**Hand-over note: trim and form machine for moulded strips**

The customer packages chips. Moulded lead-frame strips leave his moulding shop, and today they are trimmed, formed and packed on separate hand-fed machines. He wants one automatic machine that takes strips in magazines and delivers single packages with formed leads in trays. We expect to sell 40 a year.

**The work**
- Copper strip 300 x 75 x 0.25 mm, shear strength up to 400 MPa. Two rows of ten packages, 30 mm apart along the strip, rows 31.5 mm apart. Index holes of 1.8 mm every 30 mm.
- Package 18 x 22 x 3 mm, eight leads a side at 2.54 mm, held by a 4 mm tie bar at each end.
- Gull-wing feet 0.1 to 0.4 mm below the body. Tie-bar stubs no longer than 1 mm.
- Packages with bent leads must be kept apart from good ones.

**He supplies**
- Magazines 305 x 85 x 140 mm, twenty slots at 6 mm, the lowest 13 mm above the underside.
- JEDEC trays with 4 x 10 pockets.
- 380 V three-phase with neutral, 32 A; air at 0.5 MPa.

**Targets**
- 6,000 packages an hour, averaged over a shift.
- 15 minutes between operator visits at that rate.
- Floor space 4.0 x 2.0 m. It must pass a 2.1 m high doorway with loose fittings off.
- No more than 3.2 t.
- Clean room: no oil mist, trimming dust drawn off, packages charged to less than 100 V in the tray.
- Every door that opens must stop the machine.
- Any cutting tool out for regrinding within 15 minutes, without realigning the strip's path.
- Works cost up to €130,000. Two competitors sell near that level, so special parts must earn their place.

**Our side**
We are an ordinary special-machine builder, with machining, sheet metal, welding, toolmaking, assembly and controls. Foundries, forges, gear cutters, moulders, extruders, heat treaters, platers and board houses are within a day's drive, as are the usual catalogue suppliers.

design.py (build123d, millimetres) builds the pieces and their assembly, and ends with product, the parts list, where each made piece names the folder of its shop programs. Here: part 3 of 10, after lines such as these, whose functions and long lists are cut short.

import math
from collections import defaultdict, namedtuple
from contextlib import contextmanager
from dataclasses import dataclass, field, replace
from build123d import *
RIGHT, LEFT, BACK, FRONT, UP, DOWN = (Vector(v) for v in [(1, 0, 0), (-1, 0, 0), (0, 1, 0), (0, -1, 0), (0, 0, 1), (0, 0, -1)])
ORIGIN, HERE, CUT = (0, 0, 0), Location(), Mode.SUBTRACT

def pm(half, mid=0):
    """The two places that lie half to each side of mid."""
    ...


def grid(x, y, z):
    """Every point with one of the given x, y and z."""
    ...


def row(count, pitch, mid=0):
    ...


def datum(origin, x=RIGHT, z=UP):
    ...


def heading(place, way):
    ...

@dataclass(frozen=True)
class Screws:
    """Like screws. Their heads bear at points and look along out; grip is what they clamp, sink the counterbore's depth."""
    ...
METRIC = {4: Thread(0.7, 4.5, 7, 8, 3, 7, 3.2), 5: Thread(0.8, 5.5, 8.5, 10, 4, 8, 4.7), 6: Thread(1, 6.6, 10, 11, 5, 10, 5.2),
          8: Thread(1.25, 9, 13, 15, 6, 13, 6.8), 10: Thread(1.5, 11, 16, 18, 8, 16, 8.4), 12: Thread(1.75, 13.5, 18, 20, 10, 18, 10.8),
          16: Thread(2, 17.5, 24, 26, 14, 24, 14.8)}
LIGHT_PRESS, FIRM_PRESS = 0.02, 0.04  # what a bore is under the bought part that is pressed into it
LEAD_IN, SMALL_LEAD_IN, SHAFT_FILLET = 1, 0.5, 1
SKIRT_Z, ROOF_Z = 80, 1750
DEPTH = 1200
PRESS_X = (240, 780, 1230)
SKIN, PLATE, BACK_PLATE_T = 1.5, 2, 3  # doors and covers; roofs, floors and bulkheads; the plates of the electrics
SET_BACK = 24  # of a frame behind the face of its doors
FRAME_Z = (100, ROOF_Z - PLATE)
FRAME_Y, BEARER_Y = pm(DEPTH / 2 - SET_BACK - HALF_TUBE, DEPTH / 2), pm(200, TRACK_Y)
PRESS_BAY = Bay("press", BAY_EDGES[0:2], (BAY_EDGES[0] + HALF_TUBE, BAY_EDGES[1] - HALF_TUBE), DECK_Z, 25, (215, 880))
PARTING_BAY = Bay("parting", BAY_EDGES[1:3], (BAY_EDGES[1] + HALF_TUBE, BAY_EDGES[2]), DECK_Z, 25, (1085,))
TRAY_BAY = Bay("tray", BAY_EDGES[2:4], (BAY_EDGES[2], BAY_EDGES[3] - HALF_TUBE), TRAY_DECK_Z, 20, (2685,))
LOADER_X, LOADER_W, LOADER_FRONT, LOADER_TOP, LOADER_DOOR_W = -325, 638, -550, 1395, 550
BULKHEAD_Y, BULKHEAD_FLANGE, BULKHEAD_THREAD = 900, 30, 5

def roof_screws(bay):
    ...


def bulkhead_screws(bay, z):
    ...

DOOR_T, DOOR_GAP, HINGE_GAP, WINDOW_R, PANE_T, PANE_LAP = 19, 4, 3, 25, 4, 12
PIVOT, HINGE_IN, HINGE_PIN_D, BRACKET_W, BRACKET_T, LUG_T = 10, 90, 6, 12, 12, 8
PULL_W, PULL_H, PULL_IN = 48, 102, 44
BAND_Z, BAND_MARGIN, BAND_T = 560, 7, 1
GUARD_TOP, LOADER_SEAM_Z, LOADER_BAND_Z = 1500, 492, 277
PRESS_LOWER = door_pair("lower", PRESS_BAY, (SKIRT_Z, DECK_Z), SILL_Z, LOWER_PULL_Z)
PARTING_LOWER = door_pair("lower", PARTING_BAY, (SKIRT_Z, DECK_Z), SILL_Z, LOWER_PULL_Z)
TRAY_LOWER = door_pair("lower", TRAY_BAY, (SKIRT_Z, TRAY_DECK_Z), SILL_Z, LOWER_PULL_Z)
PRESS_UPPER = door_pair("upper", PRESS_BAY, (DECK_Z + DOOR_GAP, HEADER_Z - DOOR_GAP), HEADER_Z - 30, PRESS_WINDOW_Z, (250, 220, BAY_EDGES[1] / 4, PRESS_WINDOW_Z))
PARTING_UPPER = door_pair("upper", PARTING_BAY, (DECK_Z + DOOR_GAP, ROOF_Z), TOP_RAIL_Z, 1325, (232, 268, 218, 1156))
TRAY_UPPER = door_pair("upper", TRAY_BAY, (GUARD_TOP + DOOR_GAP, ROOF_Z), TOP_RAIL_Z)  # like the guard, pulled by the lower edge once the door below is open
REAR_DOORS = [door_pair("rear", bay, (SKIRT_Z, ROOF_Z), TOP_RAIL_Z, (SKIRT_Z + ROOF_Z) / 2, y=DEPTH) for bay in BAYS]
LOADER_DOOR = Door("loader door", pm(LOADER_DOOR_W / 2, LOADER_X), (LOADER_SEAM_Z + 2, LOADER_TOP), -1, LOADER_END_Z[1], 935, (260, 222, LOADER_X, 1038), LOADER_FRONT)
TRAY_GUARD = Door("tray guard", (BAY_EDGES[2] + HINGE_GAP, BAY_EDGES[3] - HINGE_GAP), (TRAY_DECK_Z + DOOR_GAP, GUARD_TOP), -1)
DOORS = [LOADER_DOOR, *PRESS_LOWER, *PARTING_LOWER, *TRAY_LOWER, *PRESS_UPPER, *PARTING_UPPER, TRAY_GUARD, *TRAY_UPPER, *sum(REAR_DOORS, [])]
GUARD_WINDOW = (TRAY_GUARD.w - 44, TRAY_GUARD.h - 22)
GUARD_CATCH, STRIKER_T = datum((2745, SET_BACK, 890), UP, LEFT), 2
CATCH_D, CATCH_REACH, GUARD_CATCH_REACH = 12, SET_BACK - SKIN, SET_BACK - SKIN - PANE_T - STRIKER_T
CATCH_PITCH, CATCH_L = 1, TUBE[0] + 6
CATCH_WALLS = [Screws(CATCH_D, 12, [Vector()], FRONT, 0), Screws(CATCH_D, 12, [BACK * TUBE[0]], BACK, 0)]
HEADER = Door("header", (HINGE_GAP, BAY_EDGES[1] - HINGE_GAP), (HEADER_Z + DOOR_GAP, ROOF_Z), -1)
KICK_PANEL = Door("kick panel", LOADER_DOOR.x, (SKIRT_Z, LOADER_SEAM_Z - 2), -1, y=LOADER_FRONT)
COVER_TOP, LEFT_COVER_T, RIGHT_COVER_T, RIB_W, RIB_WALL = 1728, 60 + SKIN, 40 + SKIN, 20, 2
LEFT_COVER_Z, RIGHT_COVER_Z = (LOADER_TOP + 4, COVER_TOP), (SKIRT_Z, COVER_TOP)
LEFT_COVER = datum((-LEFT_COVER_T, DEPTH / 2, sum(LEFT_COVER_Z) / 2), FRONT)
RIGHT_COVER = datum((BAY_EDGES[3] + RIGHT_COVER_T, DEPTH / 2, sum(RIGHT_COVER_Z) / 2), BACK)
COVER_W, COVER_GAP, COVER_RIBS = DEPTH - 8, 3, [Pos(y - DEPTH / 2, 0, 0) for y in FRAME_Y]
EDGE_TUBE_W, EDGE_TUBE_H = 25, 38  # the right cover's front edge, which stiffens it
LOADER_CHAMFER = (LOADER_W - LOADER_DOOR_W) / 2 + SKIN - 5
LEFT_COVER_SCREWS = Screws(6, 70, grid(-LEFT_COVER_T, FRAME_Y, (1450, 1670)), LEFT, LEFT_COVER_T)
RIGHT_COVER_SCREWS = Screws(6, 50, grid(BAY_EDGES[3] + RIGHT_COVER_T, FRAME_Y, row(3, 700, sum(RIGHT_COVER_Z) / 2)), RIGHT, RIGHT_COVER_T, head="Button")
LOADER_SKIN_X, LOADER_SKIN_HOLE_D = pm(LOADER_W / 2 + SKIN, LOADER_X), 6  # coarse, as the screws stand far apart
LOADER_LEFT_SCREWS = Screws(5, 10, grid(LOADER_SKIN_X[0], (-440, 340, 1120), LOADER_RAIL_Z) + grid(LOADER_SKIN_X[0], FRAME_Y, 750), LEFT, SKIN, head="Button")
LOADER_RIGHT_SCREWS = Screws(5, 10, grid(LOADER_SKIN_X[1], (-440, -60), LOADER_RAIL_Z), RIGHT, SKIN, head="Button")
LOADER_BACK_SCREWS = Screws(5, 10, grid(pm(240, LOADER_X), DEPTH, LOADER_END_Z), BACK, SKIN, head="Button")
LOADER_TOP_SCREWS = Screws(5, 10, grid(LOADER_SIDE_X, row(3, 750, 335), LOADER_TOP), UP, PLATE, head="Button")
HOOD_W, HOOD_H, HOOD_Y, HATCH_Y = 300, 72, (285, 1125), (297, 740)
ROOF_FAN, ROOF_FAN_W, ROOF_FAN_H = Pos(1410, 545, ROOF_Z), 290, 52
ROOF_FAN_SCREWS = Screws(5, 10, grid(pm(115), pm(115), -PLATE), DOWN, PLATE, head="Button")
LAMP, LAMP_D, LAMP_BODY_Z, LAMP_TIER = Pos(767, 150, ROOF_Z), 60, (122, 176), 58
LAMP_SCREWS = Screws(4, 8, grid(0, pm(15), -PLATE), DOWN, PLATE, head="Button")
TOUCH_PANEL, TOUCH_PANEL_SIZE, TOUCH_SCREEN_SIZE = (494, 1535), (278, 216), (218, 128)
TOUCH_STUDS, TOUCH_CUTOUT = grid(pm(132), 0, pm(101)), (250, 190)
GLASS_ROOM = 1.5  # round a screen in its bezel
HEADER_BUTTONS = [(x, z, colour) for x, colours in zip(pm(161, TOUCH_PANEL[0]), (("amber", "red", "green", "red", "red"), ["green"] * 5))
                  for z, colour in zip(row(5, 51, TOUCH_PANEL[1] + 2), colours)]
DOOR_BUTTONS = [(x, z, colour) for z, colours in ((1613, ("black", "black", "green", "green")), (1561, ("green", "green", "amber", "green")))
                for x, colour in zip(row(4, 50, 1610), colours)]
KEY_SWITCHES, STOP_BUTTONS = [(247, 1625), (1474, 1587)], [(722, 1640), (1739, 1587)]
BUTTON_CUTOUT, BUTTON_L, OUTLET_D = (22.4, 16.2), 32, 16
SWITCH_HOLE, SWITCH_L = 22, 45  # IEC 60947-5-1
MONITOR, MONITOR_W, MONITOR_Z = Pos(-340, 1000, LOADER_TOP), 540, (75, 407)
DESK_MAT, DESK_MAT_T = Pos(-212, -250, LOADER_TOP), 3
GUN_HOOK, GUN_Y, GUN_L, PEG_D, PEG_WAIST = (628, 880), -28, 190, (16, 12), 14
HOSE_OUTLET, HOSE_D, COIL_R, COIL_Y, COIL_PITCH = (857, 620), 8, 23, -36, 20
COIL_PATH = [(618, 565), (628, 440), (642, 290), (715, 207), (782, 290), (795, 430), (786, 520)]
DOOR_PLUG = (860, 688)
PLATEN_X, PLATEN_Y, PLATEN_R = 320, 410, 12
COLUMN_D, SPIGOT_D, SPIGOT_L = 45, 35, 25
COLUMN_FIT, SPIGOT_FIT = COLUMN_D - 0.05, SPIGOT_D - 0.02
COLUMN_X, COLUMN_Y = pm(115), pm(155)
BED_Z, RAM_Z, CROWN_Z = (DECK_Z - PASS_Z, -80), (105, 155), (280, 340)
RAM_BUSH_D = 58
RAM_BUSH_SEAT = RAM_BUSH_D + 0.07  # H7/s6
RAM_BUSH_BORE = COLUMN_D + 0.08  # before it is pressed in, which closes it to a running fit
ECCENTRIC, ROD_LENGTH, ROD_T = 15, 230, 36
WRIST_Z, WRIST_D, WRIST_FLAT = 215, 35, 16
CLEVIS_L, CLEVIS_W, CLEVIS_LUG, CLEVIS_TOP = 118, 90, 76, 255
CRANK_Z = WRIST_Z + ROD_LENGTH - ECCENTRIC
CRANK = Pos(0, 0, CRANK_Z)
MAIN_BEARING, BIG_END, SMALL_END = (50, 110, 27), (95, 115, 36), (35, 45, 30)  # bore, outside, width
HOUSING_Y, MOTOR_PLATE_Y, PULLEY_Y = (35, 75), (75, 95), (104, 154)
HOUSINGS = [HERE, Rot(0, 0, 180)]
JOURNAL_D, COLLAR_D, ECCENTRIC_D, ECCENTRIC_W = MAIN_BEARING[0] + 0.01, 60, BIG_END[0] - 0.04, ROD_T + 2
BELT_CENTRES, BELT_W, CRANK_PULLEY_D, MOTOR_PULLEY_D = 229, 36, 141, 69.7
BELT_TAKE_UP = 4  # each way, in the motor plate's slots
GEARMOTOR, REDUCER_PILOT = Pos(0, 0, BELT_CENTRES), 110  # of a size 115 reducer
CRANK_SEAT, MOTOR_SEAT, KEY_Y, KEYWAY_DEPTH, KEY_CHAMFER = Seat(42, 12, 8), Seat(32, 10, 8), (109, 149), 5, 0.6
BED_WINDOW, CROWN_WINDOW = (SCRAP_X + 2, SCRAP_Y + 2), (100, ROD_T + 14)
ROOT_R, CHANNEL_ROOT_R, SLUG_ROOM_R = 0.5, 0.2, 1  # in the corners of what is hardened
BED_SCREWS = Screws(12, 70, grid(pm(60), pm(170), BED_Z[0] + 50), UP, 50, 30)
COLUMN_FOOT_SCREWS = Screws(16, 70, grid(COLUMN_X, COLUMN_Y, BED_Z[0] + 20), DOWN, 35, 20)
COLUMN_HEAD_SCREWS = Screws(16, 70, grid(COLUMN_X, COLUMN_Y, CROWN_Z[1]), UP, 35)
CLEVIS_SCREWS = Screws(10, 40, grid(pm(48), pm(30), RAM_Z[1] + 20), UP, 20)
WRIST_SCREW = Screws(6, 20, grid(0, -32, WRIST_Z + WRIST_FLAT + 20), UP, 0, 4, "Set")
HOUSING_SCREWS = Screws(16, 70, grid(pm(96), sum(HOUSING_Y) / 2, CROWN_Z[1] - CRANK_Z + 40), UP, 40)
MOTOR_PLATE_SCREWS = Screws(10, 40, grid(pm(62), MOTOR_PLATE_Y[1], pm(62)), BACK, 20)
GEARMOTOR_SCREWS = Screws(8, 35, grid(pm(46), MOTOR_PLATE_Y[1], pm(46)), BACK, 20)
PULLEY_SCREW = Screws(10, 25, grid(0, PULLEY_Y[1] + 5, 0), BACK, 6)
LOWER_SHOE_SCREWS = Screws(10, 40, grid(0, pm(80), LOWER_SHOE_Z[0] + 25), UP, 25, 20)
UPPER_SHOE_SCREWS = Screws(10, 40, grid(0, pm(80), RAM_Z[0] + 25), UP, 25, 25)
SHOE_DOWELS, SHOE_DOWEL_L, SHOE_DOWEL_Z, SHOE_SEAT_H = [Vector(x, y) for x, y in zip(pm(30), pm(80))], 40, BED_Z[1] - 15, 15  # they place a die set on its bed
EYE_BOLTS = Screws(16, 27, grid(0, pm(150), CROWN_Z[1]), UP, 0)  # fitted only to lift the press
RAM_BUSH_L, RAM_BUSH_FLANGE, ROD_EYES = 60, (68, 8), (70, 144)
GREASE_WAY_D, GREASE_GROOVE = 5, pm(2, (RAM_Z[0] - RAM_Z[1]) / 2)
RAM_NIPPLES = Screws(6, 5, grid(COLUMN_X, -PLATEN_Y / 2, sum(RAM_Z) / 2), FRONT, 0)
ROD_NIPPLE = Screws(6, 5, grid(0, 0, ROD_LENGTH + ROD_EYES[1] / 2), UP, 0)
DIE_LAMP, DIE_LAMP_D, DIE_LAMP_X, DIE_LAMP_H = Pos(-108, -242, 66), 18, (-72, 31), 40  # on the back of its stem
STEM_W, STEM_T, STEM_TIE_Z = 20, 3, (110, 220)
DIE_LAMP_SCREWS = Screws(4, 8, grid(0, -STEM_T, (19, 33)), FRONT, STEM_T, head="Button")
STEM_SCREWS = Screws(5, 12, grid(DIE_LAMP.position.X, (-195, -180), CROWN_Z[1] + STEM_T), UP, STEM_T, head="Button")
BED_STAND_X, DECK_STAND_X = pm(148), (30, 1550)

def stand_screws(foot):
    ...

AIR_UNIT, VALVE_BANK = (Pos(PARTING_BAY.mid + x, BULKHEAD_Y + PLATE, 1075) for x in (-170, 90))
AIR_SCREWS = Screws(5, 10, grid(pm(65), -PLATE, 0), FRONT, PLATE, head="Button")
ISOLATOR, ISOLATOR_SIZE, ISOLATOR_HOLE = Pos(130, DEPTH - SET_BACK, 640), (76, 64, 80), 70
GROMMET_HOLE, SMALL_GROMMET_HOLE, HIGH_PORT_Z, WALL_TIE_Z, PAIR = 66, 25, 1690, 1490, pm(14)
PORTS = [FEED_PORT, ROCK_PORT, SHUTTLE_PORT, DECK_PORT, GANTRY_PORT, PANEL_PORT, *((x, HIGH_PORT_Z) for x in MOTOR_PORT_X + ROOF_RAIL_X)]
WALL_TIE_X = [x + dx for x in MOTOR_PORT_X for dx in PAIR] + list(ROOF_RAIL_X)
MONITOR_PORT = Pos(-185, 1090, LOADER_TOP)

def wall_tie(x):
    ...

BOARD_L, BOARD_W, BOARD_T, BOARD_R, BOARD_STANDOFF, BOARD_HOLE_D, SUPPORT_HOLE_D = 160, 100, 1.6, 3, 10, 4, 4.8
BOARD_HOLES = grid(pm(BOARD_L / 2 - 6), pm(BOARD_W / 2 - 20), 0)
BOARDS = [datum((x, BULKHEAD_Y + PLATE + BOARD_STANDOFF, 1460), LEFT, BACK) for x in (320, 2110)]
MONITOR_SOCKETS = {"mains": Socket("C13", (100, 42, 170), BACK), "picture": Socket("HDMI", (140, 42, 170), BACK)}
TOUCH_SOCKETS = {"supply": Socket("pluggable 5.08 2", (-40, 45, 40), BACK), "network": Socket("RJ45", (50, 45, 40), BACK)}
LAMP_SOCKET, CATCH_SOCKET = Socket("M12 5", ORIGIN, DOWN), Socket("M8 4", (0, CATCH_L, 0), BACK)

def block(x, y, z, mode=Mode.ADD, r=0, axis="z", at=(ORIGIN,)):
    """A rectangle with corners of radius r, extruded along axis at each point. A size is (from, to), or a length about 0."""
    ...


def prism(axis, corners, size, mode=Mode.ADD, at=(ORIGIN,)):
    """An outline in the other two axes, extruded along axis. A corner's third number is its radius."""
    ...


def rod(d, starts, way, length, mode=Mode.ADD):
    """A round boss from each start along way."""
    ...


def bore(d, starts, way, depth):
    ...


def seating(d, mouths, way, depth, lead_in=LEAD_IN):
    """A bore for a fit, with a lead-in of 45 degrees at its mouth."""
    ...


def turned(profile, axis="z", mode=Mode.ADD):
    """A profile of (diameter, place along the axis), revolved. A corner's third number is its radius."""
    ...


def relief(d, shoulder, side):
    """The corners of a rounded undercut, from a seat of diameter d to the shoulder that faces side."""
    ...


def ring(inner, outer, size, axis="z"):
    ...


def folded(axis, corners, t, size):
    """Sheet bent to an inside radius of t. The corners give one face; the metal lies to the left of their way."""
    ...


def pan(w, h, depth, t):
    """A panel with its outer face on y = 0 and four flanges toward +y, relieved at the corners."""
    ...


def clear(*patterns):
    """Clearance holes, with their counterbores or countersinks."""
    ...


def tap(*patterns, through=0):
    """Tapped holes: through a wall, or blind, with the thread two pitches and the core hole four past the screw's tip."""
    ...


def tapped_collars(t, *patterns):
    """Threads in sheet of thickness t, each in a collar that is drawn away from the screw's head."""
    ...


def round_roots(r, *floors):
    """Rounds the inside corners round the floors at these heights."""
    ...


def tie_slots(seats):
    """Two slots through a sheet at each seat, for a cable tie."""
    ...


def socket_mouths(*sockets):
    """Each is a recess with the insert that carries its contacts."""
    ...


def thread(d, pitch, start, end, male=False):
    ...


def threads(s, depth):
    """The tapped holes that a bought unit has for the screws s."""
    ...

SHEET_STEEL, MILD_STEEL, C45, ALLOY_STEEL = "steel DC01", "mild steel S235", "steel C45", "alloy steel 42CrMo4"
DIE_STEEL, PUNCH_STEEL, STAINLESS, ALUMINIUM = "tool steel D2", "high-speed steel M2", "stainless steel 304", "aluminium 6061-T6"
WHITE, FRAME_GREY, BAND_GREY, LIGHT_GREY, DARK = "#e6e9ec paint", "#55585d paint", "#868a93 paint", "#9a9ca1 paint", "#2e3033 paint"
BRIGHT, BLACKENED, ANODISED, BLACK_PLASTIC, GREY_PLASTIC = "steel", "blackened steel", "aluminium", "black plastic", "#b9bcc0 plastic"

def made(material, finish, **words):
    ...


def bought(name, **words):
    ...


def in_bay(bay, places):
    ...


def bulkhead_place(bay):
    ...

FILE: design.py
def wall_ports(bay):
    return in_bay(bay, [datum((x, BULKHEAD_Y + PLATE, z), z=BACK) for x, z in PORTS])


def board_supports(bay):
    return [board * Pos(hole + DOWN * BOARD_STANDOFF) for board in in_bay(bay, BOARDS) for hole in BOARD_HOLES]


def bulkhead(bay, cleared=()):
    at, high = bulkhead_place(bay), FRAME_Z[1] - bay.deck
    with BuildPart() as p:
        pan(bay.width - 12, high, BULKHEAD_FLANGE, PLATE)
        for d, places in ((GROMMET_HOLE, wall_ports(bay)), (SUPPORT_HOLE_D, board_supports(bay))):
            for q in places:
                bore(d, q.position - at.position, FRONT, PLATE)
        tie_slots([at.inverse() * seat for seat in in_bay(bay, map(wall_tie, WALL_TIE_X))])
        clear(*(s.seen_from(at) for s in (bulkhead_screws(bay, bay.deck + PLATE), *cleared)))
        tapped_collars(PLATE, bulkhead_screws(bay, ROOF_Z).seen_from(at))
    return p.part


@made(SHEET_STEEL, DARK)
def make_press_bulkhead():
    return bulkhead(PRESS_BAY)


@made(SHEET_STEEL, DARK)
def make_parting_bulkhead():
    return bulkhead(PARTING_BAY, [AIR_SCREWS.at(AIR_UNIT, VALVE_BANK)])


@made(SHEET_STEEL, DARK)
def make_tray_bulkhead():
    return bulkhead(TRAY_BAY)


# ---------------------------------------------------------------- doors

white_sheet = made(SHEET_STEEL, WHITE)


def catch_necks():
    """Both walls are tapped, so that a rail may be welded in either way round."""
    return [wall.at(door.catch) for door in DOORS if door.catch_z for wall in CATCH_WALLS]


def door_leaf(door):
    pan(door.w, door.h, DOOR_T, SKIN)
    block((-door.w / 2, 2 * SKIN - door.w / 2), (0, DOOR_T), BRACKET_T + 4, CUT, at=grid(0, 0, pm(door.h / 2 - HINGE_IN)))
    if door.pull_z:
        block(PULL_W - 6, (0, SKIN), PULL_H - 6, CUT, r=2, axis="y", at=[door.pull])
    if door.window:
        block(door.window[0], (0, SKIN), door.window[1], CUT, r=WINDOW_R, axis="y", at=[door.local(*door.window[2:])])


def plain_door(door):
    with BuildPart() as p:
        door_leaf(door)
    return p.part


def control_holes(door, buttons, switches):
    block(BUTTON_CUTOUT[0], (0, SKIN), BUTTON_CUTOUT[1], CUT, at=[door.local(x, z) for x, z, _ in buttons])
    bore(SWITCH_HOLE + 0.3, [door.local(*s) for s in switches], BACK, SKIN)


def gun_holes(door, play=0):
    for d, spot in ((6.6, GUN_HOOK), (OUTLET_D + 0.2, HOSE_OUTLET), (8, DOOR_PLUG)):
        bore(d + play, door.local(*spot) + FRONT * BAND_T, BACK, SKIN + BAND_T)


@white_sheet
def make_loader_door():
    return plain_door(LOADER_DOOR)


@white_sheet
def make_press_lower_door():
    return plain_door(PRESS_LOWER[0])


@white_sheet
def make_air_gun_door():
    with BuildPart() as p:
        door_leaf(PRESS_LOWER[1])
        gun_holes(PRESS_LOWER[1])
    return p.part


@white_sheet
def make_parting_lower_door():
    return plain_door(PARTING_LOWER[0])


@white_sheet
def make_tray_left_door():
    return plain_door(TRAY_LOWER[0])


@white_sheet
def make_tray_right_door():
    return plain_door(TRAY_LOWER[1])


@white_sheet
def make_press_window_door():
    return plain_door(PRESS_UPPER[0])


@white_sheet
def make_parting_window_door():
    return plain_door(PARTING_UPPER[0])


@white_sheet
def make_parting_control_door():
    with BuildPart() as p:
        door_leaf(PARTING_UPPER[1])
        control_holes(PARTING_UPPER[1], DOOR_BUTTONS, (KEY_SWITCHES[1], STOP_BUTTONS[1]))
    return p.part


@white_sheet
def make_tray_upper_door():
    return plain_door(TRAY_UPPER[0])


@white_sheet
def make_tray_guard():
    with BuildPart() as p:
        door_leaf(TRAY_GUARD)
        block(GUARD_WINDOW[0], (0, SKIN), GUARD_WINDOW[1], CUT, r=12, axis="y")
    return p.part


def rear_leaf(door):
    """Vented at both ends"""
    door_leaf(door)
    block(100, (0, SKIN), 6, CUT, at=[q for z in pm(620) for q in grid(pm(60), 0, row(8, 16, z))])


def rear_door(door):
    with BuildPart() as p:
        rear_leaf(door)
    return p.part


@white_sheet
def make_isolator_door():
    door = REAR_DOORS[0][0]
    with BuildPart() as p:
        rear_leaf(door)
        with BuildSketch(Plane.XZ) as opening:  # long enough for the door to lift off its pins
            knob = door.local(ISOLATOR.position.X, ISOLATOR.position.Z)
            with Locations((knob.X, knob.Z - math.copysign(BRACKET_T / 2, heading(door.place, UP).Z))):
                SlotCenterToCenter(BRACKET_T, ISOLATOR_HOLE, rotation=90)
        extrude(opening.sketch, -SKIN, mode=CUT)
    return p.part


@white_sheet
def make_press_rear_door():
    return rear_door(REAR_DOORS[0][1])


@white_sheet
def make_parting_rear_door():
    return rear_door(REAR_DOORS[1][0])


@white_sheet
def make_tray_rear_door():
    return rear_door(REAR_DOORS[2][0])


@bought("concealed weld-on lift-off hinge, pin half", finish=FRAME_GREY, material=MILD_STEEL, grams=24)
def make_hinge_pin():
    with BuildPart() as p:
        block(BRACKET_W, (0, SET_BACK - PIVOT), BRACKET_T)
        Cylinder(BRACKET_W / 2, BRACKET_T)
        rod(HINGE_PIN_D, ORIGIN, UP, 1.5 * BRACKET_T)
        chamfer(p.edges().sort_by(Axis.Z)[-1], 1)
    return p.part


@bought("concealed weld-on lift-off hinge, eye half", finish=WHITE, material=MILD_STEEL, grams=14)
def make_hinge_lug():
    with BuildPart() as p:
        block(BRACKET_W, (SKIN - PIVOT, 0), LUG_T)
        block(BRACKET_W, (SKIN - PIVOT, SKIN - PIVOT + 3), (0, 24))
        Cylinder(BRACKET_W / 2, LUG_T)
        Cylinder(HINGE_PIN_D / 2 + 0.1, LUG_T, mode=CUT)
    return p.part


def catch(reach):
    """It screws into a frame tube, and its socket stands out behind."""
    with BuildPart() as p:
        turned([(0, -reach), (19, -reach), (20, 1 - reach), (20, 0), (CATCH_D, 0), (CATCH_D, 12), (10.5, 13), (10.5, CATCH_L), (0, CATCH_L)], "y")
        socket_mouths(CATCH_SOCKET)
    return p.part


def catch_words(reach):
    return bought(f"two-channel safety door switch 24 V with holding magnet, 30 N, {reach} long on an M{CATCH_D} neck", finish=BLACK_PLASTIC, material="PBT", grams=30,
                  threads=[thread(CATCH_D, CATCH_PITCH, ORIGIN, (0, 12, 0), True)])


@catch_words(CATCH_REACH)
def make_door_catch():
    return catch(CATCH_REACH)


@catch_words(GUARD_CATCH_REACH)
def make_guard_catch():
    return catch(GUARD_CATCH_REACH)


@made(SHEET_STEEL, DARK)
def make_guard_striker():
    with BuildPart() as p:
        block(44, (0, STRIKER_T), 20, r=2, axis="y")
    return p.part


@bought("flush pull 48 x 102, snap-in", finish="#8d9095 plastic", inside="#1d1e21 plastic", material="ABS", grams=24)
def make_flush_pull():
    w, h = PULL_W - 6.2, PULL_H - 6.2
    with BuildPart() as p:
        block(PULL_W, (-2, 0), PULL_H, r=3, axis="y")
        block(w, (0, 17), h, r=2, axis="y")
        prism("x", [(SKIN, -h / 2 - 0.6), (SKIN + 4, -h / 2), (SKIN + 4, h / 2), (SKIN, h / 2 + 0.6)], 16)  # barbs
        block(w - 3, (0, 15.5), h - 3, CUT)
        block((2 - w / 2, 9), (-2, 0), h - 6, CUT, r=2, axis="y")
    return p.part


def pane(w, h, lap=PANE_LAP):
    with BuildPart() as p:
        block(w + 2 * lap, (SKIN, SKIN + PANE_T), h + 2 * lap, r=12, axis="y")
    return p.part


SMOKED = "#202226 clear"


@made("PC ESD", SMOKED)
def make_loader_pane():
    return pane(*LOADER_DOOR.window[:2])


@made("PC ESD", SMOKED)
def make_press_pane():
    return pane(*PRESS_UPPER[0].window[:2])


@made("PC ESD", SMOKED)
def make_parting_pane():
    return pane(*PARTING_UPPER[0].window[:2])


@made("PC ESD", "clear")
def make_guard_pane():
    return pane(*GUARD_WINDOW, 5)


def rub_sheet(door, foot=BAND_Z, margin=BAND_MARGIN):
    """A plate bonded over the top of a lower door, where carts and knees meet it; about the door's middle, upright."""
    block(door.w - 2 * margin, (-BAND_T, 0), (foot - sum(door.z) / 2, door.h / 2 - 1), r=2, axis="y")


def rub_plate(*sizes):
    with BuildPart() as p:
        rub_sheet(*sizes)
    return p.part


grey_plate = made("aluminium 5052-H32", BAND_GREY)


@grey_plate
def make_press_rub_plate():
    return rub_plate(PRESS_LOWER[0])


@grey_plate
def make_air_gun_rub_plate():
    with BuildPart() as p:
        rub_sheet(PRESS_LOWER[1])
        gun_holes(replace(PRESS_LOWER[1], hinge=-1), 1)
    return p.part


@grey_plate
def make_parting_rub_plate():
    return rub_plate(PARTING_LOWER[0])


@grey_plate
def make_tray_rub_plate():
    return rub_plate(TRAY_LOWER[0], BAND_Z, 3)


@grey_plate
def make_loader_rub_plate():
    return rub_plate(KICK_PANEL, LOADER_BAND_Z, 2)


# ---------------------------------------------------------------- panels and roofs

@white_sheet
def make_control_header():
    middle = HEADER.local(*TOUCH_PANEL)
    with BuildPart() as p:
        pan(HEADER.w, HEADER.h, DOOR_T, SKIN)
        block(TOUCH_CUTOUT[0] + 1, (0, SKIN), TOUCH_CUTOUT[1] + 1, CUT, at=[middle])
        bore(METRIC[4].clear, [middle + stud for stud in TOUCH_STUDS], BACK, SKIN)
        control_holes(HEADER, HEADER_BUTTONS, (KEY_SWITCHES[0], STOP_BUTTONS[0]))
    return p.part


@white_sheet
def make_kick_panel():
    with BuildPart() as p:
        pan(KICK_PANEL.w, KICK_PANEL.h, DOOR_T, SKIN)
    return p.part


@made(MILD_STEEL, WHITE)
def make_panel_boss():
    """Tapped M6 through"""
    return plain_ring(6, 12, (0, SET_BACK - SKIN))


@white_sheet
def make_left_cover():
    with BuildPart() as p:
        pan(COVER_W, LEFT_COVER_Z[1] - LEFT_COVER_Z[0], LEFT_COVER_T - COVER_GAP, SKIN)
        clear(LEFT_COVER_SCREWS.seen_from(LEFT_COVER))
    return p.part


@white_sheet
def make_right_cover():
    h, lip = RIGHT_COVER_Z[1] - RIGHT_COVER_Z[0], SKIN + EDGE_TUBE_H
    with BuildPart() as p:
        folded("x", [(lip, h / 2), (0, h / 2), (0, -h / 2), (lip, -h / 2)], SKIN, (-COVER_W / 2, COVER_RIBS[1].position.X + RIB_W / 2))  # ends on the rear rib
        clear(RIGHT_COVER_SCREWS.seen_from(RIGHT_COVER))
    return p.part


@made(MILD_STEEL, WHITE)
def make_right_cover_edge():
    length = RIGHT_COVER_Z[1] - RIGHT_COVER_Z[0] - 4 * SKIN
    with BuildPart() as p:
        block(EDGE_TUBE_W, EDGE_TUBE_H, length, r=1.5 * RIB_WALL)
        block(EDGE_TUBE_W - 2 * RIB_WALL, EDGE_TUBE_H - 2 * RIB_WALL, length, CUT, r=0.5 * RIB_WALL)
    return p.part


def cover_rib(at, z, depth, fixing):
    """A tube inside an end cover, through which it is screwed to a post"""
    length = z[1] - z[0] - 30
    with BuildPart() as p:
        block(RIB_W, (SKIN, depth), length, r=1.5 * RIB_WALL)
        block(RIB_W - 2 * RIB_WALL, (SKIN + RIB_WALL, depth - RIB_WALL), length, CUT, r=0.5 * RIB_WALL)
        clear(fixing.seen_from(at * COVER_RIBS[0]))
    return p.part


@made(MILD_STEEL, WHITE)
def make_left_cover_rib():
    return cover_rib(LEFT_COVER, LEFT_COVER_Z, LEFT_COVER_T, LEFT_COVER_SCREWS)


@made(MILD_STEEL, WHITE)
def make_right_cover_rib():
    return cover_rib(RIGHT_COVER, RIGHT_COVER_Z, RIGHT_COVER_T, RIGHT_COVER_SCREWS)


def loader_side(side, rear, fixing):
    """A side of the loader, bevelled toward the door."""
    x = LOADER_SKIN_X[side > 0]
    corners = [(x - side * LOADER_CHAMFER, LOADER_FRONT + 2), (x, LOADER_FRONT + 2 + LOADER_CHAMFER), (x, rear)]
    with BuildPart() as p:
        folded("z", corners[::side], SKIN, (SKIRT_Z, LOADER_TOP - PLATE))
        bore(LOADER_SKIN_HOLE_D, fixing.points, -fixing.out, SKIN)
    return p.part


@white_sheet
def make_loader_left_side():
    return loader_side(-1, DEPTH, LOADER_LEFT_SCREWS)


@white_sheet
def make_loader_right_side():
    return loader_side(1, FRAME_Y[0] - 18, LOADER_RIGHT_SCREWS)


@white_sheet
def make_loader_back():
    with BuildPart() as p:
        block(pm(LOADER_W / 2 - 1, LOADER_X), (DEPTH - SKIN, DEPTH), (SKIRT_Z, LOADER_TOP - PLATE), r=2, axis="y")
        clear(LOADER_BACK_SCREWS)
    return p.part


@white_sheet
def make_loader_top():
    side, nose = LOADER_W / 2 + SKIN, LOADER_FRONT + 2
    half = [(side - LOADER_CHAMFER, LOADER_FRONT + SET_BACK), (side - LOADER_CHAMFER, nose, 1), (side, nose + LOADER_CHAMFER, 3), (side, DEPTH, 2)]
    with BuildPart() as p:
        prism("z", half + [(-c[0], *c[1:]) for c in half[::-1]], (LOADER_TOP - PLATE, LOADER_TOP), at=[(LOADER_X, 0, 0)])
        bore(GROMMET_HOLE, MONITOR_PORT.position, DOWN, PLATE)
        bore(LOADER_SKIN_HOLE_D, LOADER_TOP_SCREWS.points, DOWN, PLATE)
    return p.part


def roof(bay):
    block((bay.edges[0] + 0.5, bay.edges[1] - 0.5), (SET_BACK, DEPTH - SET_BACK), (FRAME_Z[1], ROOF_Z), r=2)
    clear(roof_screws(bay), bulkhead_screws(bay, ROOF_Z))


@white_sheet
def make_press_roof():
    with BuildPart() as p:
        roof(PRESS_BAY)
        block(HOOD_W - 40, HATCH_Y, (FRAME_Z[1], ROOF_Z), CUT, r=10, at=grid(PRESS_X[:2], 0, 0))
        bore(18, LAMP.position, DOWN, PLATE)
        clear(LAMP_SCREWS.at(LAMP))
    return p.part


@white_sheet
def make_parting_roof():
    with BuildPart() as p:
        roof(PARTING_BAY)
        bore(200, ROOF_FAN.position, DOWN, PLATE)
        clear(ROOF_FAN_SCREWS.at(ROOF_FAN))
    return p.part


@white_sheet
def make_tray_roof():
    with BuildPart() as p:
        roof(TRAY_BAY)
    return p.part


@white_sheet
def make_motor_hood():
    with BuildPart() as p:
        pan(HOOD_W, HOOD_Y[1] - HOOD_Y[0], HOOD_H, SKIN)
        block(100, (0, SKIN), 6, CUT, at=grid(pm(60), 0, row(8, 16, 300)))
    return p.part


@bought("roof fan 220 V 40 W with filter and finger guard, 290 square", finish="#d3d5d8 paint", material="steel", grams=3200, threads=threads(ROOF_FAN_SCREWS, 10))
def make_roof_fan():
    with BuildPart() as p:
        block(ROOF_FAN_W - 14, ROOF_FAN_W - 14, (0, ROOF_FAN_H - 20), r=8)
        block(ROOF_FAN_W, ROOF_FAN_W, (ROOF_FAN_H - 20, ROOF_FAN_H), r=10)
        fillet(p.edges().group_by(Axis.Z)[-1], 5)
        turned([(70, 0), (196, 0), (196, 30), (70, 30)], mode=CUT)
        block(10, (60, ROOF_FAN_W), (12, 28), CUT, at=grid(row(9, 16), 0, 0))  # blows to the rear
        tap(ROOF_FAN_SCREWS, through=10)
    return p.part

# ---------------------------------------------------------------- controls

TOWER_LAMP = "tower lamp 24 V 6 W, three tiers of 60, with buzzer"


@bought(TOWER_LAMP, finish="#d5d7d9 plastic", material="ABS", grams=320, threads=threads(LAMP_SCREWS, 8))
def make_lamp_pole():
    low, high = LAMP_BODY_Z
    with BuildPart() as p:
        turned([(0, 0), (48, 0), (48, 10), (42, 14), (42, 52), (22, 60), (22, low - 8), (LAMP_D - 6, low), (LAMP_D, low + 10), (LAMP_D, high), (0, high)])
        tap(LAMP_SCREWS, through=8)
        socket_mouths(LAMP_SOCKET)
    return p.part


def lamp_tier():
    with BuildPart() as p:
        rod(LAMP_D, ORIGIN, UP, LAMP_TIER)
        chamfer(p.edges().filter_by(GeomType.CIRCLE), 2)
    return p.part


@bought(TOWER_LAMP, finish="#1f6b35 plastic", material="PC", grams=60)
def make_green_lamp():
    return lamp_tier()


@bought(TOWER_LAMP, finish="#dc5a32 plastic", material="PC", grams=60)
def make_amber_lamp():
    return lamp_tier()


@bought(TOWER_LAMP, finish="#b5222a plastic", material="PC", grams=60)
def make_red_lamp():
    return lamp_tier()


TOUCH_UNIT = "touch panel 10.1 inch, 24 V 14 W"


@bought(TOUCH_UNIT, finish="#4b4e57 plastic", material="PC-ABS", grams=1300, threads=[thread(4, 0.7, q, q + BACK * 10, True) for q in TOUCH_STUDS])
def make_touch_panel():
    with BuildPart() as p:
        block(TOUCH_PANEL_SIZE[0], (-7, 0), TOUCH_PANEL_SIZE[1], r=6, axis="y")
        chamfer(p.edges().group_by(Axis.Y)[0], 2)
        block(TOUCH_CUTOUT[0], (0, 45), TOUCH_CUTOUT[1], r=4, axis="y")
        block(TOUCH_SCREEN_SIZE[0] + 2 * GLASS_ROOM, (-7, -4), TOUCH_SCREEN_SIZE[1] + 2 * GLASS_ROOM, CUT)
        rod(4, TOUCH_STUDS, BACK, 10)
        socket_mouths(*TOUCH_SOCKETS.values())
    return p.part


@bought(TOUCH_UNIT, finish="#b4bcc8 plastic", material="glass", grams=140)
def make_touch_screen():
    with BuildPart() as p:
        block(TOUCH_SCREEN_SIZE[0], (-6, -4), TOUCH_SCREEN_SIZE[1])
    return p.part


def barrel_words(name, finish, d, grams):
    return bought(name, finish=finish, material="PA6", grams=grams, threads=[thread(d, 1, ORIGIN, (0, 14, 0), True)])


def barrel(d, length):
    """The threaded neck and the contact block behind a panel."""
    turned([(0, 0), (d, 0), (d, 14), (d - 2, 14), (d - 2, length), (0, length)], "y")


def push_button():
    w, h = (size - 0.2 for size in BUTTON_CUTOUT)
    with BuildPart() as p:
        block(26, (-6, 0), 19, r=2, axis="y")
        block(21, (-9, -6), 15, r=1.5, axis="y")
        block(w, (0, BUTTON_L), h)
        prism("z", [(-w / 2 - 0.6, SKIN), (w / 2 + 0.6, SKIN), (w / 2, SKIN + 4), (-w / 2, SKIN + 4)], 8)  # barbs on two spring arms
        block(1.2, (0, 14), h, CUT, at=grid(pm(w / 2 - 1.4), 0, 0))
    return p.part


def button_words(kind, finish):
    return bought(f"{kind} push button 26 x 19, 24 V, snap-in", finish=finish, material="PA6", grams=10)


@button_words("green lit", "#1d5a3c plastic")
def make_green_button():
    return push_button()


@button_words("red lit", "#7c1f22 plastic")
def make_red_button():
    return push_button()


@button_words("amber lit", "#96601f plastic")
def make_amber_button():
    return push_button()


@button_words("black", BLACK_PLASTIC)
def make_black_button():
    return push_button()


@bought("ring nut M16 x 1", finish=BLACK_PLASTIC, material="PA6", grams=1, threads=[thread(OUTLET_D, 1, ORIGIN, (0, 5, 0))])
def make_outlet_nut():
    return plain_ring(OUTLET_D, 21, (0, 5), "y")


@bought("ring nut M22 x 1", finish=BLACK_PLASTIC, material="PA6", grams=2, threads=[thread(SWITCH_HOLE, 1, ORIGIN, (0, 6, 0))])
def make_switch_nut():
    return plain_ring(SWITCH_HOLE, 29, (0, 6), "y")


@barrel_words("key switch 22 mm, 24 V", "#4a4c50 plastic", SWITCH_HOLE, 45)
def make_key_switch():
    with BuildPart() as p:
        turned([(0, -12), (20, -12), (22, -7), (28, -7), (30, 0), (0, 0)], "y")
        block(2, (-12, -6), 9, CUT)
        barrel(SWITCH_HOLE, SWITCH_L)
    return p.part


@barrel_words("emergency stop button 22 mm, 24 V, two break contacts", "#b8391a plastic", SWITCH_HOLE, 70)
def make_stop_button():
    with BuildPart() as p:
        turned([(0, -34), (24, -33), (44, -30), (54, -25), (54, -19), (26, -16), (26, -8), (30, -8), (30, 0), (0, 0)], "y")
        barrel(SWITCH_HOLE, SWITCH_L)
    return p.part


@bought("emergency stop backing disc 80", finish="#e8cf55 plastic", material="PVC", grams=7)
def make_stop_disc():
    return plain_ring(SWITCH_HOLE + 0.3, 80, (-1, 0), "y")


MONITOR_UNIT = "monitor 24 inch on its stand, 220 V 25 W"


def monitor_picture(mode, room=0):
    block(MONITOR_W - 16 + 2 * room, (0, 2), (MONITOR_Z[0] + 16 - room, MONITOR_Z[1] - 8 + room), mode)


@bought(MONITOR_UNIT, finish="#1c1e2b plastic", material="ABS", grams=3600)
def make_monitor():
    with BuildPart() as p:
        block(MONITOR_W, (0, 16), MONITOR_Z, r=4, axis="y")
        monitor_picture(CUT, GLASS_ROOM)
        block(340, (16, 42), (MONITOR_Z[0] + 30, MONITOR_Z[1] - 80), r=30, axis="y")
        block(26, (42, 72), (0, 260), r=8)
        block(220, (-50, 120), (0, 12), r=40)
        socket_mouths(*MONITOR_SOCKETS.values())
    return p.part


@bought(MONITOR_UNIT, finish="#3d4f9a plastic", material="glass", grams=700)
def make_monitor_screen():
    with BuildPart() as p:
        monitor_picture(Mode.ADD)
    return p.part


@bought("dissipative desk mat 290 x 470", finish="black rubber", material="rubber NBR", grams=480)
def make_desk_mat():
    with BuildPart() as p:
        block(290, 470, (0, DESK_MAT_T), r=12)
    return p.part


@bought("cordless keyboard", finish="#26272a plastic", material="ABS", grams=550)
def make_keyboard():
    with BuildPart() as p:
        block(135, 440, (0, 14), r=6)
        block(16, 16, (14, 21), at=grid(row(6, 19), row(15, 19, -65) + row(6, 19, 150), 0))
    return p.part


@bought("cordless mouse", finish="#26272a plastic", material="ABS", grams=85)
def make_mouse():
    with BuildPart() as p:
        block(110, 62, (0, 28), r=28)
        fillet(p.edges().group_by(Axis.Z)[-1], 18)
    return p.part


@made(STAINLESS, "stainless steel")
def make_gun_peg():
    (outside, waist), (far, near) = PEG_D, pm(PEG_WAIST / 2, GUN_Y)
    with BuildPart() as p:
        turned([(0, far - 7), (outside, far - 7), (outside, far - 2), (waist, far), (waist, near), (outside, near + 2), (outside, -BAND_T), (0, -BAND_T)], "y")
        tap(PEG_SCREW)
    return p.part


PEG_SCREW = Screws(6, 12, grid(0, SKIN, 0), BACK, SKIN + BAND_T, head="Button")
AIR_GUN = "ionising air gun with hanging eye"  # a turbine in its air feeds the ioniser, so it has no lead


@bought(AIR_GUN, finish="#1f55a6 plastic", material="PC-ABS", grams=230)
def make_air_gun():
    """About its eye; each row is height, width, thickness and sideways place of the body."""
    rows = [(-20, 46, 30, 0), (-34, 74, 42, -3), (-52, 88, 46, -6), (-72, 66, 44, -2), (-100, 68, 42, -2), (-135, 72, 42, 0), (-158, 58, 36, 2), (-168, 30, 24, 3)]
    with BuildPart() as p:
        for z, w, t, x in rows:
            with BuildSketch(Plane.XY.offset(z)):
                with Locations((x, 0)):
                    RectangleRounded(w, t, 0.4 * t)
        loft(ruled=True)
        rod(14, (-45, 0, -52), LEFT, 12)  # nozzle
        block((-42, -30), 14, (-115, -80), r=4, axis="y")  # trigger
        rod(15, (4, 0, -165), DOWN, GUN_L - 165)
        bore(HOSE_D, (4, 0, -GUN_L), UP, 14)
    return p.part


@bought(AIR_GUN, finish="#b9c8e2 plastic", material="PC-ABS", grams=10)
def make_air_gun_eye():
    with BuildPart() as p:
        prism("y", [(-20, -20), (20, -20), (20, 19, 16), (-20, 19, 16)], 10)
        bore(18, (0, -5, -3), BACK, 10)
    return p.part


@bought("bulkhead push-in fitting for 8 mm hose", finish="#3a3c40 plastic", material="PBT", grams=25, threads=[thread(OUTLET_D, 1, ORIGIN, (0, 14, 0), True)])
def make_hose_outlet():
    with BuildPart() as p:
        barrel(OUTLET_D, 19)
        rod(19, ORIGIN, FRONT, 12)
        bore(HOSE_D, ORIGIN, FRONT, 12)
        bore(5, ORIGIN, BACK, 19)
    return p.part


@bought("blanking plug 8, snap-in", finish="#55585d plastic", material="PA6", grams=1)
def make_blanking_plug():
    with BuildPart() as p:
        turned([(0, -BAND_T - 1.5), (11, -BAND_T - 1.5), (12, -BAND_T), (7.9, -BAND_T), (7.9, SKIN), (8.8, SKIN), (7.4, 6), (6, 6), (6, 0), (0, 0)], "y")
    return p.part


@bought("coiled polyurethane hose 8 x 5", finish="black rubber", material="rubber PU", grams=230)
def make_coiled_hose():
    """It hangs in a U from the gun to the door; in the machine's coordinates. Its bore is left out"""
    spine = Edge.make_spline([Vector(x, COIL_Y, z) for x, z in COIL_PATH])
    count = 3 * round(spine.length / COIL_PITCH)
    coil = [spine @ (k / count) + FRONT.rotate(Axis(ORIGIN, spine % (k / count)), 120 * k + 90) * 2 * COIL_R for k in range(1, count)]
    gun, outlet = Vector(GUN_HOOK[0] + 4, GUN_Y, GUN_HOOK[1] - GUN_L + 12), Vector(HOSE_OUTLET[0], -BAND_T, HOSE_OUTLET[1])
    corners, reached = [gun, gun + DOWN * 45, *coil, outlet + FRONT * 42, outlet], gun
    with BuildPart() as p:
        with BuildLine() as path:
            for a, b, c in zip(corners, corners[1:], corners[2:]):
                into, onward = (b - a).normalized(), (c - b).normalized()
                leg = min(COIL_R * math.tan(math.radians(into.get_angle(onward)) / 2), 0.48 * (b - a).length, 0.48 * (c - b).length)
                Line(reached, b - into * leg)
                reached = b + onward * leg
                TangentArc(b - into * leg, reached, tangent=into)
            Line(reached, outlet)
        with BuildSketch(Plane(gun, z_dir=DOWN)):
            Circle(HOSE_D / 2)
        sweep(path=path.wire())
    return p.part


# ---------------------------------------------------------------- presses
#
# The force closes inside each press: punches, ram, clevis, wrist pin, rod, eccentric, two bearings, crown, four columns, bed, die.
# At its rating each column's M16 screws take 80 MPa, the crown 20, shaft and rod 35, and the wrist pin 140.
# The bearings' static capacity is 1.5 times their load.

def platen(z):
    block(PLATEN_X, PLATEN_Y, z, r=PLATEN_R)


@made(C45, "nickel")
def make_press_bed():
    with BuildPart() as p:
        platen(BED_Z)
        block(*BED_WINDOW, BED_Z, CUT, r=PLATEN_R)
        seating(SPIGOT_D, grid(COLUMN_X, COLUMN_Y, BED_Z[1]), DOWN, SPIGOT_L + 1)
        clear(BED_SCREWS, COLUMN_FOOT_SCREWS)
        dowel_holes(SHOE_DOWELS, (SHOE_DOWEL_Z - 3, BED_Z[1]), LIGHT_PRESS)
        tap(LOWER_SHOE_SCREWS, stand_screws(BED_Z[1]).at(*[Pos(x, 0, 0) for x in BED_STAND_X]))
    return p.part


def column_end(shoulder, side):
    """From the axis over the spigot to the lead-in for the ram's bush."""
    tip = shoulder + side * SPIGOT_L
    return [(0, tip), (SPIGOT_FIT - 2 * LEAD_IN, tip), (SPIGOT_FIT, tip - side * LEAD_IN), *relief(SPIGOT_FIT, shoulder, side),
            (COLUMN_FIT - 2 * SMALL_LEAD_IN, shoulder), (COLUMN_FIT, shoulder - side * SMALL_LEAD_IN)]


@made(C45, "chrome")
def make_press_column():
    with BuildPart() as p:
        turned(column_end(BED_Z[1], -1) + column_end(CROWN_Z[0], 1)[::-1])
        tap(*(s.seen_from(Pos(COLUMN_X[0], COLUMN_Y[0], 0)) for s in (COLUMN_FOOT_SCREWS, COLUMN_HEAD_SCREWS)))
    return p.part


@made(C45, BLACKENED)
def make_ram():
    with BuildPart() as p:
        platen(RAM_Z)
        seating(RAM_BUSH_D, grid(COLUMN_X, COLUMN_Y, RAM_Z[1]), DOWN, RAM_Z[1] - RAM_Z[0])
        bore(GREASE_WAY_D, RAM_NIPPLES.points, BACK, PLATEN_Y / 2 + COLUMN_Y[1])
        clear(UPPER_SHOE_SCREWS)
        tap(RAM_NIPPLES)
        tap(CLEVIS_SCREWS, through=RAM_Z[1] - RAM_Z[0])
    return p.part


@made("bronze CuSn12", "bronze")
def make_ram_bush():
    """Grease goes round the outer groove to the next bush, and through a cross hole to the inner one."""
    seat, (flange, high), (low_edge, high_edge) = RAM_BUSH_SEAT, RAM_BUSH_FLANGE, GREASE_GROOVE
    with BuildPart() as p:
        turned([(RAM_BUSH_BORE, -RAM_BUSH_L), (seat - 1, -RAM_BUSH_L), (seat, 2 - RAM_BUSH_L), (seat, 0), (flange, 0), (flange, high), (RAM_BUSH_BORE, high)])
        for inner, outer in ((COLUMN_D, COLUMN_D + 2), (RAM_BUSH_D - 3, seat)):
            turned([(inner, low_edge), (outer, low_edge), (outer, high_edge), (inner, high_edge)], mode=CUT)
        bore(3, (0, 0, sum(GREASE_GROOVE) / 2), RIGHT, flange)
    return p.part


@bought("grease nipple DIN 71412 A M6", finish="zinc steel", material="steel", grams=3, threads=[thread(6, 1, ORIGIN, (0, 0, -RAM_NIPPLES.length), True)])
def make_grease_nipple():
    with BuildPart() as p:
        turned([(0, -RAM_NIPPLES.length), (6, -RAM_NIPPLES.length), (6, 3), (4.5, 5), (6.5, 8), (4.5, 10), (0, 10)])
        with BuildSketch():
            RegularPolygon(3.5, 6, major_radius=False)
        extrude(amount=3)
        bore(2, (0, 0, -RAM_NIPPLES.length), UP, 13)
    return p.part


@made(C45, BLACKENED)
def make_clevis():
    foot, seat = RAM_Z[1], RAM_Z[1] + CLEVIS_SCREWS.grip
    with BuildPart() as p:
        block(CLEVIS_L, CLEVIS_W, (foot, seat))
        block(CLEVIS_LUG, CLEVIS_W, (seat, CLEVIS_TOP))
        block(CLEVIS_L, ROD_T + 0.4, (seat - 7, 2 * CLEVIS_TOP), CUT, r=11, axis="x")
        seating(WRIST_D, (0, -CLEVIS_W / 2, WRIST_Z), BACK, CLEVIS_W)
        bore(WRIST_SCREW.d, WRIST_SCREW.points[0] + UP * WRIST_SCREW.sink, DOWN, CLEVIS_TOP - WRIST_Z)
        clear(CLEVIS_SCREWS)
    return p.part


@made("bearing steel 100Cr6", BRIGHT)
def make_wrist_pin():
    with BuildPart() as p:
        rod(WRIST_D - 0.03, (0, -CLEVIS_W / 2, 0), BACK, CLEVIS_W)
        chamfer(p.edges().filter_by(GeomType.CIRCLE), 1.5)
        block(WRIST_D, pm(5, WRIST_SCREW.points[0].Y), (WRIST_FLAT, WRIST_D), CUT)
    return p.part


@made(C45, BLACKENED)
def make_crown():
    with BuildPart() as p:
        platen(CROWN_Z)
        block(*CROWN_WINDOW, CROWN_Z, CUT, r=PLATEN_R)
        seating(SPIGOT_D, grid(COLUMN_X, COLUMN_Y, CROWN_Z[0]), UP, SPIGOT_L + 1)
        clear(COLUMN_HEAD_SCREWS)
        tap(HOUSING_SCREWS.at(*HOUSINGS).at(CRANK), EYE_BOLTS, STEM_SCREWS)
    return p.part


@made(STAINLESS, "stainless steel")
def make_lamp_stem():
    x, y, z = DIE_LAMP.position
    with BuildPart() as p:
        folded("x", [(y, z + DIE_LAMP_D / 2 + 2), (y, CROWN_Z[1]), (STEM_SCREWS.points[1].Y + 9, CROWN_Z[1])], STEM_T, pm(STEM_W / 2, x))
        clear(STEM_SCREWS, DIE_LAMP_SCREWS.at(DIE_LAMP))
    return p.part


@bought("LED tube lamp 24 V 2 W, with its lead", finish="white plastic", material="PC", grams=70, threads=threads(DIE_LAMP_SCREWS, 7))
def make_die_lamp():
    with BuildPart() as p:
        block(STEM_W, (0, 14), (0, DIE_LAMP_H), r=2)
        rod(DIE_LAMP_D, (DIE_LAMP_X[0], 7, 0), RIGHT, DIE_LAMP_X[1] - DIE_LAMP_X[0])
        tap(DIE_LAMP_SCREWS, through=7)
    return p.part


@made(C45, BLACKENED)
def make_bearing_housing():
    foot = CROWN_Z[1] - CRANK_Z
    half = [(114, foot), (114, foot + HOUSING_SCREWS.grip), (77, foot + HOUSING_SCREWS.grip, 6.5), (77, 77, 10)]
    with BuildPart() as p:
        prism("y", half + [(-c[0], *c[1:]) for c in half[::-1]], HOUSING_Y)
        seating(MAIN_BEARING[1] - LIGHT_PRESS, (0, HOUSING_Y[0], 0), BACK, MAIN_BEARING[2])
        bore(MAIN_BEARING[1] - 12, (0, HOUSING_Y[0], 0), BACK, HOUSING_Y[1])
        clear(HOUSING_SCREWS)
        tap(MOTOR_PLATE_SCREWS, through=HOUSING_Y[1] - HOUSING_Y[0])
    return p.part


def key_shape(seat, mode=Mode.ADD):
    """A round-ended parallel key, sunk into its shaft."""
    with BuildSketch(Plane.XY.offset(seat.d / 2 - KEYWAY_DEPTH)) as outline:
        with Locations((0, sum(KEY_Y) / 2)):
            SlotOverall(KEY_Y[1] - KEY_Y[0], seat.key_w, rotation=90)
    extrude(outline.sketch, seat.key_h, mode=mode)


@made("case-hardening steel 20MnCr5", BRIGHT)
def make_eccentric_shaft():
    inner, outer, end = HOUSING_Y[0], HOUSING_Y[0] + MAIN_BEARING[2], PULLEY_Y[1] - 1
    with BuildPart() as p:
        turned([(0, -outer), (JOURNAL_D - 2, -outer), (JOURNAL_D, 1 - outer), *relief(JOURNAL_D, -inner, -1), (COLLAR_D, -inner), (COLLAR_D, inner),
                *relief(JOURNAL_D, inner, 1)[::-1], (JOURNAL_D, outer), (MAIN_BEARING[0] - 1, outer + 1), (MAIN_BEARING[0] - 1, PULLEY_Y[0]),
                *relief(CRANK_SEAT.d, PULLEY_Y[0], 1)[::-1], (CRANK_SEAT.d, end - 1), (CRANK_SEAT.d - 2, end), (0, end)], "y")
        rod(ECCENTRIC_D, (0, -ECCENTRIC_W / 2, ECCENTRIC), BACK, ECCENTRIC_W)
        fillet([e for e in p.edges(Select.LAST).filter_by(GeomType.CIRCLE) if e.radius < COLLAR_D / 2 + 1], SHAFT_FILLET)
        chamfer(p.edges().filter_by(GeomType.CIRCLE).group_by(SortBy.RADIUS)[-1].sort_by(Axis.Y)[0], SMALL_LEAD_IN)
        key_shape(CRANK_SEAT, CUT)
        round_roots(ROOT_R, CRANK_SEAT.d / 2 - KEYWAY_DEPTH)
        tap(PULLEY_SCREW)
    return p.part


@made(ALLOY_STEEL, BLACKENED)
def make_connecting_rod():
    with BuildPart() as p:
        with BuildSketch(Plane.XZ) as outline:
            Circle(ROD_EYES[0] / 2)
            with Locations((0, ROD_LENGTH)):
                Circle(ROD_EYES[1] / 2)
            Rectangle(44, ROD_LENGTH, align=(Align.CENTER, Align.MIN))
            fillet([v for v in outline.vertices() if abs(v.X) < 30], 25)
        extrude(amount=ROD_T / 2, both=True)
        seating(SMALL_END[1] - FIRM_PRESS, (0, -ROD_T / 2, 0), BACK, ROD_T)
        seating(BIG_END[1] - FIRM_PRESS, (0, -ROD_T / 2, ROD_LENGTH), BACK, ROD_T)
        bore(GREASE_WAY_D, ROD_NIPPLE.points, DOWN, ROD_NIPPLE.points[0].Z)  # to the groove and hole of each bearing's outer ring
        tap(ROD_NIPPLE)
    return p.part


def plain_ring(inner, outer, size, axis="z"):
    with BuildPart() as p:
        ring(inner, outer, size, axis)
    return p.part


def bearing_ring(sizes, outer):
    """The inner or outer ring of a ball bearing, standing on z = 0."""
    d, outside, width = sizes
    race = d + 0.32 * (outside - d)
    return plain_ring(*((race + 0.1, outside) if outer else (d, race)), (0, width))


@bought("BEARING 6310")
def make_main_bearing_inner():
    return bearing_ring(MAIN_BEARING, False)


@bought("BEARING 6310")
def make_main_bearing_outer():
    return bearing_ring(MAIN_BEARING, True)


@bought("needle roller bearing NK95/36", finish=BRIGHT, material="bearing steel 100Cr6", grams=680)
def make_big_end_bearing():
    return plain_ring(*BIG_END, "y")


@bought("needle roller bearing NK35/30", finish=BRIGHT, material="bearing steel 100Cr6", grams=110)
def make_small_end_bearing():
    return plain_ring(*SMALL_END, "y")


@made(C45, BLACKENED)
def make_motor_plate():
    """Slides on its four screws to tension the belt."""
    slot_w = METRIC[MOTOR_PLATE_SCREWS.d].clear
    with BuildPart() as p:
        block(150, MOTOR_PLATE_Y, (-77, BELT_CENTRES + 70), r=12, axis="y")
        bore(60, (0, MOTOR_PLATE_Y[0], 0), BACK, MOTOR_PLATE_SCREWS.grip)
        seating(REDUCER_PILOT, (0, MOTOR_PLATE_Y[0], BELT_CENTRES), BACK, MOTOR_PLATE_SCREWS.grip)
        with BuildSketch(Plane.XZ.offset(-MOTOR_PLATE_Y[1])):
            with Locations(*[(q.X, q.Z) for q in MOTOR_PLATE_SCREWS.points]):
                SlotCenterToCenter(2 * BELT_TAKE_UP, slot_w, rotation=90)
        extrude(amount=MOTOR_PLATE_SCREWS.grip, mode=CUT)
        clear(GEARMOTOR_SCREWS.at(GEARMOTOR))
    return p.part


PRESS_MOTOR = "servo gearmotor 380 V 2 kW 2000 rpm with brake and encoder, planetary 10:1"
